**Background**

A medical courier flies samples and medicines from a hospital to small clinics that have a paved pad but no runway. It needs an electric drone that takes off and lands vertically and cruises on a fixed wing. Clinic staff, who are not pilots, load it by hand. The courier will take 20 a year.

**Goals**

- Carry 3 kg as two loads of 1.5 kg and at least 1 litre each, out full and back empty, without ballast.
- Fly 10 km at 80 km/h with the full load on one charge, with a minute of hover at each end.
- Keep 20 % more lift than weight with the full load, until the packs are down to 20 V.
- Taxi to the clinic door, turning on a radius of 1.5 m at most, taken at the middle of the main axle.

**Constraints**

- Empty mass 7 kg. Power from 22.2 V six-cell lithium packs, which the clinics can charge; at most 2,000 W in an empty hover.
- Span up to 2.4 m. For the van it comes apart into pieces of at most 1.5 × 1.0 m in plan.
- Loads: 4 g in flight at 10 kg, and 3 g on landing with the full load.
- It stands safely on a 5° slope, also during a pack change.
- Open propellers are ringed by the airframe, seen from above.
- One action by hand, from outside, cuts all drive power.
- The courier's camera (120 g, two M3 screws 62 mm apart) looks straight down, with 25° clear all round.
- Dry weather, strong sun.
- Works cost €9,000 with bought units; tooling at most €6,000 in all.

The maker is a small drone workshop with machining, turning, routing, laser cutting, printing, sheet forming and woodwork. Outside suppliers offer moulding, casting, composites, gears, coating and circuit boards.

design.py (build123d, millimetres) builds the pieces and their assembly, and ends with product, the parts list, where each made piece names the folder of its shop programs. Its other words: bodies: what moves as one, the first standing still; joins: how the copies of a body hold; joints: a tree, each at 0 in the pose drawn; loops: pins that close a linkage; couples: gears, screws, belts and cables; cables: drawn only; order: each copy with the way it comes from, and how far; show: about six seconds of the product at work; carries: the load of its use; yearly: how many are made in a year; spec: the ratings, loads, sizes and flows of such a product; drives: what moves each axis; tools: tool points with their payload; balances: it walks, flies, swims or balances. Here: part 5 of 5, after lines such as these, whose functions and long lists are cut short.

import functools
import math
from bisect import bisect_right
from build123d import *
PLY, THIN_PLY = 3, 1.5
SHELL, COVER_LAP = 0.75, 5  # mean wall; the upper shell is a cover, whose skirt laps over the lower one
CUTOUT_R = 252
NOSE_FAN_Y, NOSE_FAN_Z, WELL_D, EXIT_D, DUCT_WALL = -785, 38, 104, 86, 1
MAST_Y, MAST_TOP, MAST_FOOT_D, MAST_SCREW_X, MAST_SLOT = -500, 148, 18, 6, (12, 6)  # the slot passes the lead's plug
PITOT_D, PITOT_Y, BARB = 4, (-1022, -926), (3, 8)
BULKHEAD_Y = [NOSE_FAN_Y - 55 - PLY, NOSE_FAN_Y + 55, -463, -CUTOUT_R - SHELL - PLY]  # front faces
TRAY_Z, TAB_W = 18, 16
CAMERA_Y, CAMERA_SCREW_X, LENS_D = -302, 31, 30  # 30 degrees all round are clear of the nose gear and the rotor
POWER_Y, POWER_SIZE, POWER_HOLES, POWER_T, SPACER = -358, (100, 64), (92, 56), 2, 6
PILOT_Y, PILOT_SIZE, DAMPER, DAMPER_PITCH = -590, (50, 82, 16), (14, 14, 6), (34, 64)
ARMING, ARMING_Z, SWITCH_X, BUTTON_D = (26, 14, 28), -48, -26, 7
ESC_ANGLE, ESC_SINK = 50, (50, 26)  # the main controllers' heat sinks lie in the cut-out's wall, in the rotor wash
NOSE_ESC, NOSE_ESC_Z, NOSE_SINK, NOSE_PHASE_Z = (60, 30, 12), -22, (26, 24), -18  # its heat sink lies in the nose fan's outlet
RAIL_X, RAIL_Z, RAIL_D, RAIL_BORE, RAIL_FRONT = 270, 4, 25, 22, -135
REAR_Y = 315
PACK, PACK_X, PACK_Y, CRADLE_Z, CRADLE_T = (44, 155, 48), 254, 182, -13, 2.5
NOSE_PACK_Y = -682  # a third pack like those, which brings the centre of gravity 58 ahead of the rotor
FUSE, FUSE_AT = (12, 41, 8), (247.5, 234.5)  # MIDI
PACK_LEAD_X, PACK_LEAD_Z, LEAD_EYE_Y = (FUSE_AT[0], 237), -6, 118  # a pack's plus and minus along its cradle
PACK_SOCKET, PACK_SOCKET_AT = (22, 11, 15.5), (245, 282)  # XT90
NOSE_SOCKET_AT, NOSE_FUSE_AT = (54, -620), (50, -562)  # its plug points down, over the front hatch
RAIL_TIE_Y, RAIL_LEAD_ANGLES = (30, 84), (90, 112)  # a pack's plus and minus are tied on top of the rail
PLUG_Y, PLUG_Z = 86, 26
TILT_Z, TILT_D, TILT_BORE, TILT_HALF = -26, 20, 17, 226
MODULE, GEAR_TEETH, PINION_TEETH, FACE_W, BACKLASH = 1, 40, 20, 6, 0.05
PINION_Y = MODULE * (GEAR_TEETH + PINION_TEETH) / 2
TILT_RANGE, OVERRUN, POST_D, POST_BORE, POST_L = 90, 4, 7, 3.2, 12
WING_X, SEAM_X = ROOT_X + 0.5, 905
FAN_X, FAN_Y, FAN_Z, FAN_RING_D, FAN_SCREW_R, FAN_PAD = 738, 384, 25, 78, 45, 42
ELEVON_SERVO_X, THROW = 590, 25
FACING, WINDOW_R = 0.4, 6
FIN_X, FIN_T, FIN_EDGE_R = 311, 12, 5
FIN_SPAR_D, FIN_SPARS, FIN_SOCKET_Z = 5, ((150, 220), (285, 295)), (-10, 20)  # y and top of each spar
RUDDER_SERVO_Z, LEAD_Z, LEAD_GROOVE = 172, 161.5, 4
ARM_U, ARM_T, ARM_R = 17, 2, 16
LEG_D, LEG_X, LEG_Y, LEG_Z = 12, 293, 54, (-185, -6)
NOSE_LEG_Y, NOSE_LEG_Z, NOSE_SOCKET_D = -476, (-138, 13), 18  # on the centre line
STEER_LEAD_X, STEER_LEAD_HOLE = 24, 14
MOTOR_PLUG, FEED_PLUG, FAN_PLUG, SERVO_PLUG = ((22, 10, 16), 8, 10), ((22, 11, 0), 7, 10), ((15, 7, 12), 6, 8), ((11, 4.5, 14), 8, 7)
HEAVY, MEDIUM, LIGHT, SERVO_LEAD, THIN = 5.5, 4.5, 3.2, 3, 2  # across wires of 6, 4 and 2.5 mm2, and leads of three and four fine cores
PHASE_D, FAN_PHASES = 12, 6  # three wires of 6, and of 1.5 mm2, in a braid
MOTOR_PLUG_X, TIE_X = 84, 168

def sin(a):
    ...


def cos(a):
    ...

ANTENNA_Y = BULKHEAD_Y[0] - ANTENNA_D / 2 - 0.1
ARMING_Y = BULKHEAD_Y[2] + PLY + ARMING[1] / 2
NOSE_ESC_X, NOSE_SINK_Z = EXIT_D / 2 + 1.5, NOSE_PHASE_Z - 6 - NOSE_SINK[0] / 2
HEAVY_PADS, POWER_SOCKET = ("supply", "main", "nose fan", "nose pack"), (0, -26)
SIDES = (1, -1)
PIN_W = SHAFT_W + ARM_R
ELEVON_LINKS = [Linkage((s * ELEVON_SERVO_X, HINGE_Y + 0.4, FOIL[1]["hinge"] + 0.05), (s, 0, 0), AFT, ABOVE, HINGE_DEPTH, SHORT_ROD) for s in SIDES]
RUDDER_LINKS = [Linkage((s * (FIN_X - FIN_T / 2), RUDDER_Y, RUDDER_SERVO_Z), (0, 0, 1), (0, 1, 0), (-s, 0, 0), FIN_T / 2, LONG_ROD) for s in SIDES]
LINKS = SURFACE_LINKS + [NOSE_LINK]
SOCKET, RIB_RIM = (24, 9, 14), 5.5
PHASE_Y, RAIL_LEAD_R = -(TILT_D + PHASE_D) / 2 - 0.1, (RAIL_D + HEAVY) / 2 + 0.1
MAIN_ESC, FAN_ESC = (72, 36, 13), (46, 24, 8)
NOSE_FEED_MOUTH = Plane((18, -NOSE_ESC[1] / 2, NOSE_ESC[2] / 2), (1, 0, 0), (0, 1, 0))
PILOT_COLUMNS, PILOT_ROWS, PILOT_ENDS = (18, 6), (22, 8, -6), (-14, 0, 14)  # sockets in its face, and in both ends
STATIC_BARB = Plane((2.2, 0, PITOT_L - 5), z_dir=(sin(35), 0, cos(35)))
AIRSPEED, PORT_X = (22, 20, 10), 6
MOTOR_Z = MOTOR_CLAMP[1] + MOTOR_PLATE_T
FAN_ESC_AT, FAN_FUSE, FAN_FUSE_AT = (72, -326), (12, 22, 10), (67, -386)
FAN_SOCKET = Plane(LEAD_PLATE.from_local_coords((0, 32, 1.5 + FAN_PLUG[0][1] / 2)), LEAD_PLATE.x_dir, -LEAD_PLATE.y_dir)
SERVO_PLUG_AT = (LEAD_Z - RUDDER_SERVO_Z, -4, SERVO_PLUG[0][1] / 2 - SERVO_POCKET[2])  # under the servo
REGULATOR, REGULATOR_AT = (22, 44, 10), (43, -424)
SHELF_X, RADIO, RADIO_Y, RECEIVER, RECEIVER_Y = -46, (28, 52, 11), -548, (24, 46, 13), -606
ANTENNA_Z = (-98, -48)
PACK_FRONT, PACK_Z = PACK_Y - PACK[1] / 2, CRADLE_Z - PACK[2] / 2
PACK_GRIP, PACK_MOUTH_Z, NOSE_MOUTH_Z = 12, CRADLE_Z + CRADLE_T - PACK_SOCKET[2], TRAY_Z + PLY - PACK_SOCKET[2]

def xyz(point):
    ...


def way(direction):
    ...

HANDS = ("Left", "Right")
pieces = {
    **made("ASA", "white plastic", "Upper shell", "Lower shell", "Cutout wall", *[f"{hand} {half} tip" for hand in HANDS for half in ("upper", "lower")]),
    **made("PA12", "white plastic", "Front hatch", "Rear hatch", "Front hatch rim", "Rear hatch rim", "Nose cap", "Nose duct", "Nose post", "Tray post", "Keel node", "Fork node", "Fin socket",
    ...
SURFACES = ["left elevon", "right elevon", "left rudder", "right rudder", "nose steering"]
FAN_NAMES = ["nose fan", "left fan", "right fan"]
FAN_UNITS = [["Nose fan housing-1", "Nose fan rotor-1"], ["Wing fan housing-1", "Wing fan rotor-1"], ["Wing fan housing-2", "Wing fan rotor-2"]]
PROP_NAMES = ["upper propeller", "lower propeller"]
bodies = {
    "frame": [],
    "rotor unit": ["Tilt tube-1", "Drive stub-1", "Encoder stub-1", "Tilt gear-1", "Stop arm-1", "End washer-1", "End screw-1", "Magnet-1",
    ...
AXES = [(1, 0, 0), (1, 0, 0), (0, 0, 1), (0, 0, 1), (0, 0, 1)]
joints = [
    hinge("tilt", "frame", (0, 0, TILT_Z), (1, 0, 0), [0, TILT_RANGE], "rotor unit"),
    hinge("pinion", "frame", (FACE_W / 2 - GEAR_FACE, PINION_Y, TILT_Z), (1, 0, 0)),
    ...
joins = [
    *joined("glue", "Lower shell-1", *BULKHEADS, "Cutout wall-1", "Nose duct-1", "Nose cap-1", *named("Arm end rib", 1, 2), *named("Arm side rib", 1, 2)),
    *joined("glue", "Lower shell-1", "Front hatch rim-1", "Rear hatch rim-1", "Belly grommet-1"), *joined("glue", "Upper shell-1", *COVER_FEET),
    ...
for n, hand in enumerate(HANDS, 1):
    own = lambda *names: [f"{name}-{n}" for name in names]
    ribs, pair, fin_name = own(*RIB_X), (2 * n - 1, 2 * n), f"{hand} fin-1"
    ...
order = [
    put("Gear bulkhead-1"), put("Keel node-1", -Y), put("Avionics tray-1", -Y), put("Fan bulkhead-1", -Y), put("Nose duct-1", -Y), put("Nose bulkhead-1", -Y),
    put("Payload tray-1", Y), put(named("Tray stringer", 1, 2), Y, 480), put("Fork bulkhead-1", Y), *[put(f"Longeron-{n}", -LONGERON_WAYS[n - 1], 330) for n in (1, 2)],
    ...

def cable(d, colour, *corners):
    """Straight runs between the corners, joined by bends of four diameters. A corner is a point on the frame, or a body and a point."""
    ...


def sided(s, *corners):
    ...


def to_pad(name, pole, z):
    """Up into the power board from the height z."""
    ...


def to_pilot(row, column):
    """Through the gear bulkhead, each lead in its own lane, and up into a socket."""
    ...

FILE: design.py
def to_pilot_end(end, k, y):
    return [(PILOT_ENDS[k], y, PILOT_Z), (PILOT_ENDS[k], PILOT_Y + end * (PILOT_SIZE[1] / 2 - 1.5), PILOT_Z)]


def in_arm(r, z, *angles):
    return [(r * cos(a), -r * sin(a), z) for a in angles]


def along_rail(pole):
    """Up and forward through the cradle's eye, and on top of the rail through both ties to the grommet."""
    a = RAIL_LEAD_ANGLES[pole]
    on_rail = lambda y, lift: (RAIL_X + (RAIL_LEAD_R + lift) * cos(a), y, RAIL_Z + (RAIL_LEAD_R + lift) * sin(a))
    return [(PACK_LEAD_X[pole], 190, PACK_LEAD_Z), (PACK_LEAD_X[pole] + 2, 160 - 4 * pole, 23), on_rail(LEAD_EYE_Y + 14 - 3 * pole, 3.2 + pole), on_rail(102, 3.2 + pole), on_rail(RAIL_TIE_Y[1] + 5, 0), on_rail(RAIL_TIE_Y[1] - 6, 0),
            on_rail(LEG_Y + 11, 2.7), on_rail(LEG_Y - 10, 2.7), on_rail(RAIL_TIE_Y[0] + 4, 0), on_rail(RAIL_TIE_Y[0] - 4, 0), on_rail(16, 2.7), (RAIL_X - 6.5 * pole, -14, 28), (RAIL_X - 6.5 * pole, -50, 28)]


def on_controller(along, z):
    """On the centre line of the left main controller."""
    r = CUTOUT_R + SHELL + MAIN_ESC[2] / 2
    return (r * cos(ESC_ANGLE) + along * sin(ESC_ANGLE), along * cos(ESC_ANGLE) - r * sin(ESC_ANGLE), z)


PILOT_Z, KEY_Y, PLUG_BACK, SOCKET_BACK = TRAY_Z - DAMPER[2] - PILOT_SIZE[2] / 2, ARMING_Y + ARMING[1] / 2, WING_X - 9, WING_X + SOCKET[2]
ESC_END, FEED_END = MAIN_ESC[0] / 2, MAIN_ESC[0] / 2 + FEED_PLUG[2]
POLE_X, FIN_LEAD_X = (PACK_SOCKET_AT[0] + 4, PACK_SOCKET_AT[0] - 4), FIN_X - FIN_T / 2 + FACING + SERVO_LEAD / 2
MOTOR_LEAD_Z, MOTOR_PLUG_Z, MOTOR_SOCKET_BACK = MOTOR_Z + HEAVY / 2 + 0.3, (TILT_D + MOTOR_PLUG[0][1]) / 2, MOTOR_PLUG_X + MOTOR_PLUG[0][2]
FAN_ESC_X, FAN_ESC_Z, FAN_ESC_ENDS = FAN_ESC_AT[0], TRAY_Z - FAN_ESC[2] / 2, [FAN_ESC_AT[1] + s * (FAN_ESC[0] / 2 + FAN_PLUG[2]) for s in (-1, 1)]
SHELF_Z, NOSE_FUSE_ENDS = TRAY_Z + PLY + FUSE[2] / 2, [NOSE_FUSE_AT[1] + s * FUSE[1] / 2 for s in (-1, 1)]
NOSE_FEED = Vector(-NOSE_ESC_X - NOSE_ESC[2] / 2, NOSE_FAN_Y + NOSE_ESC[1] / 2 + FEED_PLUG[2], NOSE_ESC_Z + NOSE_FEED_MOUTH.origin.X)
WING_LANE = 268  # through the ribs' windows ahead of the main spar


def at_servo_plug(k, v, w=0):
    return tuple(k.point(*SERVO_PLUG_AT) + k.v * (k.servo_v + v) + k.w * w)


def at_fan_plug(across, aft):
    return tuple(FAN_SOCKET.from_local_coords((across, 0, -aft)))


def at_nose_feed(aft, up):
    return tuple(NOSE_FEED + (0, aft, up))


def past_gear_bulkhead(pole):
    """From the top of the avionics tray, down through the outer window."""
    return [(50 + 12 * pole, -524 - 8 * pole, SHELF_Z), (80 + 12 * pole, -502 - 2 * pole, 22), (86 + 10 * pole, -476, -12)]


cables = []
for s in SIDES:
    rotor = lambda x, y, z: ("rotor unit", (x, y, TILT_Z + s * z))
    cables += [cable(d, colour, *sided(s, *corners)) for d, colour, *corners in [
        *[(HEAVY, colour, (x, PACK_FRONT + PACK[1], -56), (x, PACK_SOCKET_AT[1], -56), (x, PACK_SOCKET_AT[1], PACK_MOUTH_Z - PACK_GRIP)) for x, colour in zip(POLE_X, ("red", "black"))],
        (HEAVY, "red", (POLE_X[0], PACK_SOCKET_AT[1], CRADLE_Z + CRADLE_T), (POLE_X[0], PACK_SOCKET_AT[1], 17), (PACK_LEAD_X[0], FUSE_AT[1] + 12, 17),
         (PACK_LEAD_X[0], FUSE_AT[1] + 12, CRADLE_Z + CRADLE_T + FUSE[2])),
        (HEAVY, "red", (PACK_LEAD_X[0], FUSE_AT[1] - FUSE[1] / 2, PACK_LEAD_Z), *along_rail(0), *in_arm(283, 26, 30, 46), (134, -254, -6), (112, -300, -42),
         (52, -400, -42), (7, -424, -41), (7, KEY_Y, -41)),
        (HEAVY, "black", (POLE_X[1], PACK_SOCKET_AT[1], CRADLE_Z + CRADLE_T), (POLE_X[1], PACK_SOCKET_AT[1], 15), (PACK_LEAD_X[1], 215, PACK_LEAD_Z), *along_rail(1),
         *in_arm(275, 26, 30, 46), (120, -254, -6), (100, -290, -30), *to_pad("supply", 1, -30)),
        (HEAVY, "red", (7, KEY_Y, -27), (7, -436, -27), (18, -408, -20), *to_pad("supply", 0, -14)),
        (HEAVY, "red", on_controller(-FEED_END, -4), on_controller(-70, -4), on_controller(-132, -18), *to_pad("main", 0, -18)),
        (HEAVY, "black", on_controller(-FEED_END, 4), on_controller(-70, 4), on_controller(-132, -9), *to_pad("main", 1, -9)),
        (PHASE_D, "black", on_controller(ESC_END, 0), on_controller(ESC_END + 14, 0), (258, -116, -27), (268, -64, -29), (236, -33, -33), (208, -17, -45),
         rotor(TIE_X + 12, PHASE_Y, 0), rotor(TIE_X - 10, PHASE_Y, 0), rotor(135, -13.3, 13.3), rotor(MOTOR_SOCKET_BACK + 10, 0, 0.3 - PHASE_Y), rotor(MOTOR_SOCKET_BACK, 0, -PHASE_Y)),
        *[(HEAVY, "black", rotor(MOTOR_PLUG_X - MOTOR_PLUG[2], y, MOTOR_PLUG_Z), rotor(68, y, MOTOR_PLUG_Z), rotor(50, y, MOTOR_LEAD_Z), rotor(23, y, MOTOR_LEAD_Z)) for y in (-6, 0, 6)],
        (LIGHT, "red", (FAN_FUSE_AT[0], FAN_FUSE_AT[1], TRAY_Z - FAN_FUSE[2]), (FAN_FUSE_AT[0], FAN_FUSE_AT[1], -3), *to_pad("wing fan", 0, -3)),
        (LIGHT, "red", (FAN_ESC_X - 3, FAN_FUSE_AT[1] + FAN_FUSE[1] / 2, FAN_ESC_Z), (FAN_ESC_X - 3, FAN_ESC_ENDS[0], FAN_ESC_Z)),
        (LIGHT, "black", (FAN_ESC_X + 3, FAN_ESC_ENDS[0], FAN_ESC_Z), (FAN_ESC_X + 3, -369, FAN_ESC_Z), (FAN_ESC_X + 3, -369, -8), *to_pad("wing fan", 1, -8)),
        (FAN_PHASES, "black", (FAN_ESC_X, FAN_ESC_ENDS[1], FAN_ESC_Z), (FAN_ESC_X, -280, FAN_ESC_Z), (140, -256, 14), (168, -240, 24), *in_arm(297, 27, 46, 30), (285, -50, 28), (285, 10, 28),
         (270, PLUG_Y - 6, PLUG_Z + 3), (PLUG_BACK, PLUG_Y - 6, PLUG_Z)),
        (LIGHT, "black", (PLUG_BACK, PLUG_Y + 6, PLUG_Z), (263, PLUG_Y + 6, PLUG_Z + 4), (277, 10, 28), (277, -50, 28), *in_arm(290, 27, 30, 46), (150, -254, 4), (124, -330, -14), (72, -410, -21), *to_pilot(2, 0)),
        (FAN_PHASES, "black", (SOCKET_BACK, PLUG_Y - 7, PLUG_Z), (354, PLUG_Y - 7, PLUG_Z), (346, WING_LANE, 4), (630, WING_LANE, 4), (675, 222, 4), (FAN_X, 222, 4), (FAN_X, 267, 8), (FAN_X, 293, 33.5), at_fan_plug(0, -FAN_PLUG[0][2])),
        *[(2.8, "black", at_fan_plug(x, FAN_PLUG[2]), at_fan_plug(x, FAN_PLUG[2] + 3), (FAN_X + x, 339, 31), (FAN_X + x, FAN_Y - 37, 31)) for x in (-3.5, 0, 3.5)],
        (SERVO_LEAD, "black", (SOCKET_BACK, PLUG_Y + 1, PLUG_Z), (340, PLUG_Y + 1, PLUG_Z), (336, WING_LANE + 10, 6), (580, WING_LANE + 10, 6), (580, REAR_Y - 12, 18.5), (580, REAR_Y + 12, 18.5),
         at_servo_plug(ELEVON_LINKS[0], -40), at_servo_plug(ELEVON_LINKS[0], -SERVO_PLUG[0][2])),
        (SERVO_LEAD, "black", (SOCKET_BACK, PLUG_Y + 8, PLUG_Z), (330, PLUG_Y + 8, PLUG_Z), (330, 115, 27), (FIN_LEAD_X, FIN_SPARS[0][0] - 18, 27), (FIN_LEAD_X, FIN_SPARS[0][0], 27),
         (FIN_LEAD_X, FIN_SPARS[0][0], LEAD_Z), (FIN_LEAD_X, 175, LEAD_Z), at_servo_plug(RUDDER_LINKS[0], -24), at_servo_plug(RUDDER_LINKS[0], -SERVO_PLUG[0][2])),
        *[(1.3, "black", at_servo_plug(k, SERVO_PLUG[2]), at_servo_plug(k, 12), at_servo_plug(k, 16, 2.5)) for k in (ELEVON_LINKS[0], RUDDER_LINKS[0])],  # flat
        (THIN, "white", on_controller(-ESC_END, 14), on_controller(-100, 10), (96, -300, -2), (92, -350, -21), (84, -375, -29), (62, -410, -29), *to_pilot(1, 1)),
        (THIN, "white", (FAN_ESC_X + 8, -345, TRAY_Z - FAN_ESC[2]), (FAN_ESC_X + 8, -345, -14), (68, -376, -21), (50, -410, -21), *to_pilot(0, 0)),
    ]]
    lower_lane = [(279, -50, -30), *in_arm(296, -26, 25, 46), (152, -254, -20), (126, -330, -24), (76, -410, -29), *to_pilot(2, 1)]
    start = [(266, 0, TILT_Z - 27), (266, 0, -66), (286, 0, -66), (286, 0, -30)] if s > 0 else [(279, PINION_Y - 10, -30)]  # the encoder's socket; the tilt servo
    cables.append(cable(SERVO_LEAD, "black", *sided(s, *start, *lower_lane)))
cables += [
    *[cable(HEAVY, colour, (66 + 7 * pole, NOSE_PACK_Y + PACK[0] / 2, -25), (66 + 7 * pole, -651, -25), (x, NOSE_SOCKET_AT[1], -25), (x, NOSE_SOCKET_AT[1], NOSE_MOUTH_Z - PACK_GRIP))
      for pole, colour in enumerate(("red", "black")) for x in [NOSE_SOCKET_AT[0] - 4 + 8 * pole]],
    cable(HEAVY, "red", (50, NOSE_SOCKET_AT[1], TRAY_Z + PLY), (50, NOSE_SOCKET_AT[1], 46), (50, NOSE_FUSE_AT[1] - 14, 46), (50, NOSE_FUSE_AT[1] - 14, TRAY_Z + PLY + FUSE[2])),
    cable(HEAVY, "red", (50, NOSE_FUSE_ENDS[1], SHELF_Z), *past_gear_bulkhead(0), (88, -440, -16), (70, -438, -41), (38, ARMING_Y, -41), (ARMING[0] / 2, ARMING_Y, -41)),
    cable(HEAVY, "black", (58, NOSE_SOCKET_AT[1], TRAY_Z + PLY), (58, NOSE_SOCKET_AT[1], 46), (62, -570, SHELF_Z), *past_gear_bulkhead(1), (96, -430, -12), *to_pad("nose pack", 1, -13)),
    cable(HEAVY, "red", *sided(-1, (50, NOSE_FUSE_ENDS[1], SHELF_Z), *past_gear_bulkhead(0), (86, -424, -12)), *to_pad("nose fan", 0, -12)),
    cable(HEAVY, "red", (-50, NOSE_FUSE_ENDS[0], SHELF_Z), (-50, -620, SHELF_Z), (-60, -706, 24), (-60, -730, 17), at_nose_feed(12, 4), at_nose_feed(0, 4)),
    cable(HEAVY, "black", at_nose_feed(0, -4), at_nose_feed(12, -4), (-68, -731, 10), (-69, -708, 24), *sided(-1, (62, -600, SHELF_Z), *past_gear_bulkhead(1), (96, -416, -12)), *to_pad("nose fan", 1, -12)),
    *[cable(MEDIUM, "black", (MOTOR_PLUG[2] - NOSE_ESC_X, NOSE_FAN_Y + y, NOSE_PHASE_Z), (-math.sqrt(15 ** 2 - y * y), NOSE_FAN_Y + y, NOSE_PHASE_Z)) for y in (-6, 0, 6)],
    *[cable(SERVO_LEAD, colour, (x, -405, TRAY_Z - REGULATOR[2]), (x, -405, -2), *to_pad("regulator", pole, -2)) for pole, (x, colour) in enumerate(((49, "red"), (39, "black")))],
    cable(LIGHT, "black", (53.5, -443, TRAY_Z - REGULATOR[2]), (53.5, -443, -21), *to_pilot(1, 0)[1:]),  # servo rail
    cable(LIGHT, "black", (POWER_SOCKET[0], POWER_Y - POWER_SOCKET[1], 6), (POWER_SOCKET[0], POWER_Y - POWER_SOCKET[1], -36), (-40, -385, -36), *sided(-1, (53, -416, -21), *to_pilot(1, 0)[1:])),
    cable(THIN, "black", (14, CAMERA_Y - 19.5, -20), (14, -334, -20), (22, -350, -37), (40, -400, -36), (47, -420, -29), *to_pilot(0, 1)[1:]),
    cable(THIN, "black", (SWITCH_X, KEY_Y, -39), (SWITCH_X, -434, -36), (-47, -432, -29), *sided(-1, *to_pilot(0, 1)[1:])),
    cable(SERVO_LEAD, "black", (0, MAST_Y, MAST_TOP), *to_pilot_end(1, 1, MAST_Y)),
    cable(SERVO_LEAD, "black", (7.25, -418, -162), (STEER_LEAD_X, -418, -162), (STEER_LEAD_X, NOSE_LEG_Y, -115), (STEER_LEAD_X, NOSE_LEG_Y, -35), *to_pilot_end(1, 2, -525)),
    cable(THIN, "black", (AIRSPEED[0] / 2, BULKHEAD_Y[0] - 5, 0), (26, BULKHEAD_Y[0] - 5, 0), (64, -790, 12), (64, -728, 18), (62, -706, 24), (52, -650, 24), (50, -645, 4), *to_pilot_end(-1, 2, -645)),
    cable(THIN, "black", (SHELF_X, RECEIVER_Y, TRAY_Z - RECEIVER[2] - 3), (SHELF_X, RECEIVER_Y, -8), (-36, -647, -4), *to_pilot_end(-1, 0, -647)),
    cable(THIN, "black", (SHELF_X + RADIO[0] / 2, -535, 12), *to_pilot_end(1, 0, -535)),
    cable(THIN, "white", (NOSE_FEED.X, NOSE_FAN_Y, NOSE_ESC_Z + NOSE_ESC[0] / 2), (NOSE_FEED.X - 6, NOSE_FAN_Y, 24), (-54, -748, 30), (-42, -730, 44), (0, -680, 34), (0, -645, 34), *to_pilot_end(-1, 1, -645)),
    cable(THIN, "black", (SHELF_X - RADIO[0] / 2, RADIO_Y, 12), (-78, RADIO_Y, 12), (-78, -650, 12), (-74, -664, 26), (-76, -712, 24), (-76, -735, 14), (-66, -790, 10), (-32, -838, -10), (-8, -866, -18), (0, ANTENNA_Y, -32), (0, ANTENNA_Y, ANTENNA_Z[1])),
    # Hoses of total and static pressure
    cable(PITOT_D, "white", (0, PITOT_Y[1] + BARB[1], 0), (0, -913, 0), (-PORT_X - 1, -897, 0), (-PORT_X, -875, 0), (-PORT_X, BULKHEAD_Y[0] - AIRSPEED[2] - BARB[1], 0)),
    cable(PITOT_D, "white", *[(p.X, PITOT_Y[0] + p.Z, 0) for p in (STATIC_BARB.offset(k * BARB[1]).origin for k in (1, 2))], (PORT_X, -875, 0), (PORT_X, BULKHEAD_Y[0] - AIRSPEED[2] - BARB[1], 0)),
]

SERVO_TORQUE, SERVO_SPEED, TILT_TORQUE = 0.95, 500, 4.4  # at stall, and degrees a second
TILT_RATIO = GEAR_TEETH / PINION_TEETH
LEVERS = [(PIN_W + k.depth) / ARM_R for k in LINKS]
FLAPS = dict.fromkeys(SURFACES[:4], 0)
CARGO_AT, LIFT_AT = (395, -40, 0), (657, 100)  # the middle of a bay; a wing's centre of lift

product = {
    "name": "VTOL fixed-wing drone",
    "yearly": 20,
    "balances": True,
    "pieces": pieces,
    "bodies": bodies,
    "joins": joins,
    "joints": joints,
    "loops": [{"between": [f"{name} rod", name], "at": xyz(k.point(ARM_U + ARM_T / 2, 0, PIN_W)), "axis": way(axis)} for name, k, axis in zip(SURFACES, LINKS, AXES)],
    "couples": [{"follows": "pinion", "drive": "tilt", "ratio": -TILT_RATIO, "between": ["Tilt pinion-1", "Tilt gear-1"]}],
    "drives": [
        {"joint": "tilt", "by": ["Tilt servo-1", "Tilt servo output-1"], "rated": 4, "peak": round(TILT_TORQUE * TILT_RATIO * 0.96, 1), "speed": 60},
        *[{"joint": name, "by": [f"Motor stator-{n}", f"Motor bell-{n}"], "rated": 1.6, "peak": 1.95, "speed": 7000 * 6} for n, name in enumerate(PROP_NAMES, 1)],
        *[{"joint": name, "by": by, "rated": rated, "peak": peak, "speed": rpm * 6}
          for name, by, (rated, peak, rpm) in zip(FAN_NAMES, FAN_UNITS, ((0.17, 0.22, 40000), (0.06, 0.08, 42000), (0.06, 0.08, 42000)))],
        *[{"joint": name, "by": [f"Servo-{n}", f"Servo arm-{n}"], "rated": round(0.45 * SERVO_TORQUE * lever, 2), "peak": round(0.9 * SERVO_TORQUE * lever, 2), "speed": round(SERVO_SPEED / lever)}
          for n, (name, lever) in enumerate(zip(SURFACES, LEVERS), 1)]],
    "tools": [{"on": f"{hand} cargo tray-1", "at": xyz((s * CARGO_AT[0], *CARGO_AT[1:])), "payload_kg": 1.5} for hand, s in zip(HANDS, SIDES)],  # 3 kg, half in each bay; the balance is the same with and without
    "cables": cables,
    "order": order,
    "show": [
        {"move": {"nose steering": 25}, "seconds": 0.5},
        {"move": {"nose steering": 0, **dict.fromkeys(PROP_NAMES, 720), **dict.fromkeys(FAN_NAMES, 1080)}, "seconds": 1, "steady": True},
        {"move": {"tilt": TILT_RANGE, **dict.fromkeys(PROP_NAMES, 1800), **dict.fromkeys(FAN_NAMES, 2160)}, "seconds": 1.5, "steady": True},
        {"move": {**dict(zip(SURFACES, (THROW, -THROW, THROW, THROW))), **dict.fromkeys(PROP_NAMES, 2340)}, "seconds": 0.75, "steady": True},
        {"move": {**dict(zip(SURFACES, (-THROW, THROW, -THROW, -THROW))), **dict.fromkeys(PROP_NAMES, 3060)}, "seconds": 1, "steady": True},
        {"move": {"tilt": 0, **FLAPS, **dict.fromkeys(PROP_NAMES, 4320), **dict.fromkeys(FAN_NAMES, 3240)}, "seconds": 1.5, "steady": True}],
    "carries": [{"on": ["Left cargo tray-1", "Right cargo tray-1"], "newtons": 120}],  # 3 kg at 4 g
    "spec": {"size": [2170, None, None], "grams": 7000, "volts": 22.2, "watts": 2000,
             "loads": [{"on": f"Front spar-{n}", "newtons": 160, "way": [0, 0, 1], "at": xyz((s * LIFT_AT[0], LIFT_AT[1], RAIL_Z))} for n, s in enumerate(SIDES, 1)]},  # 4 g at 10 kg, the wings' share
}
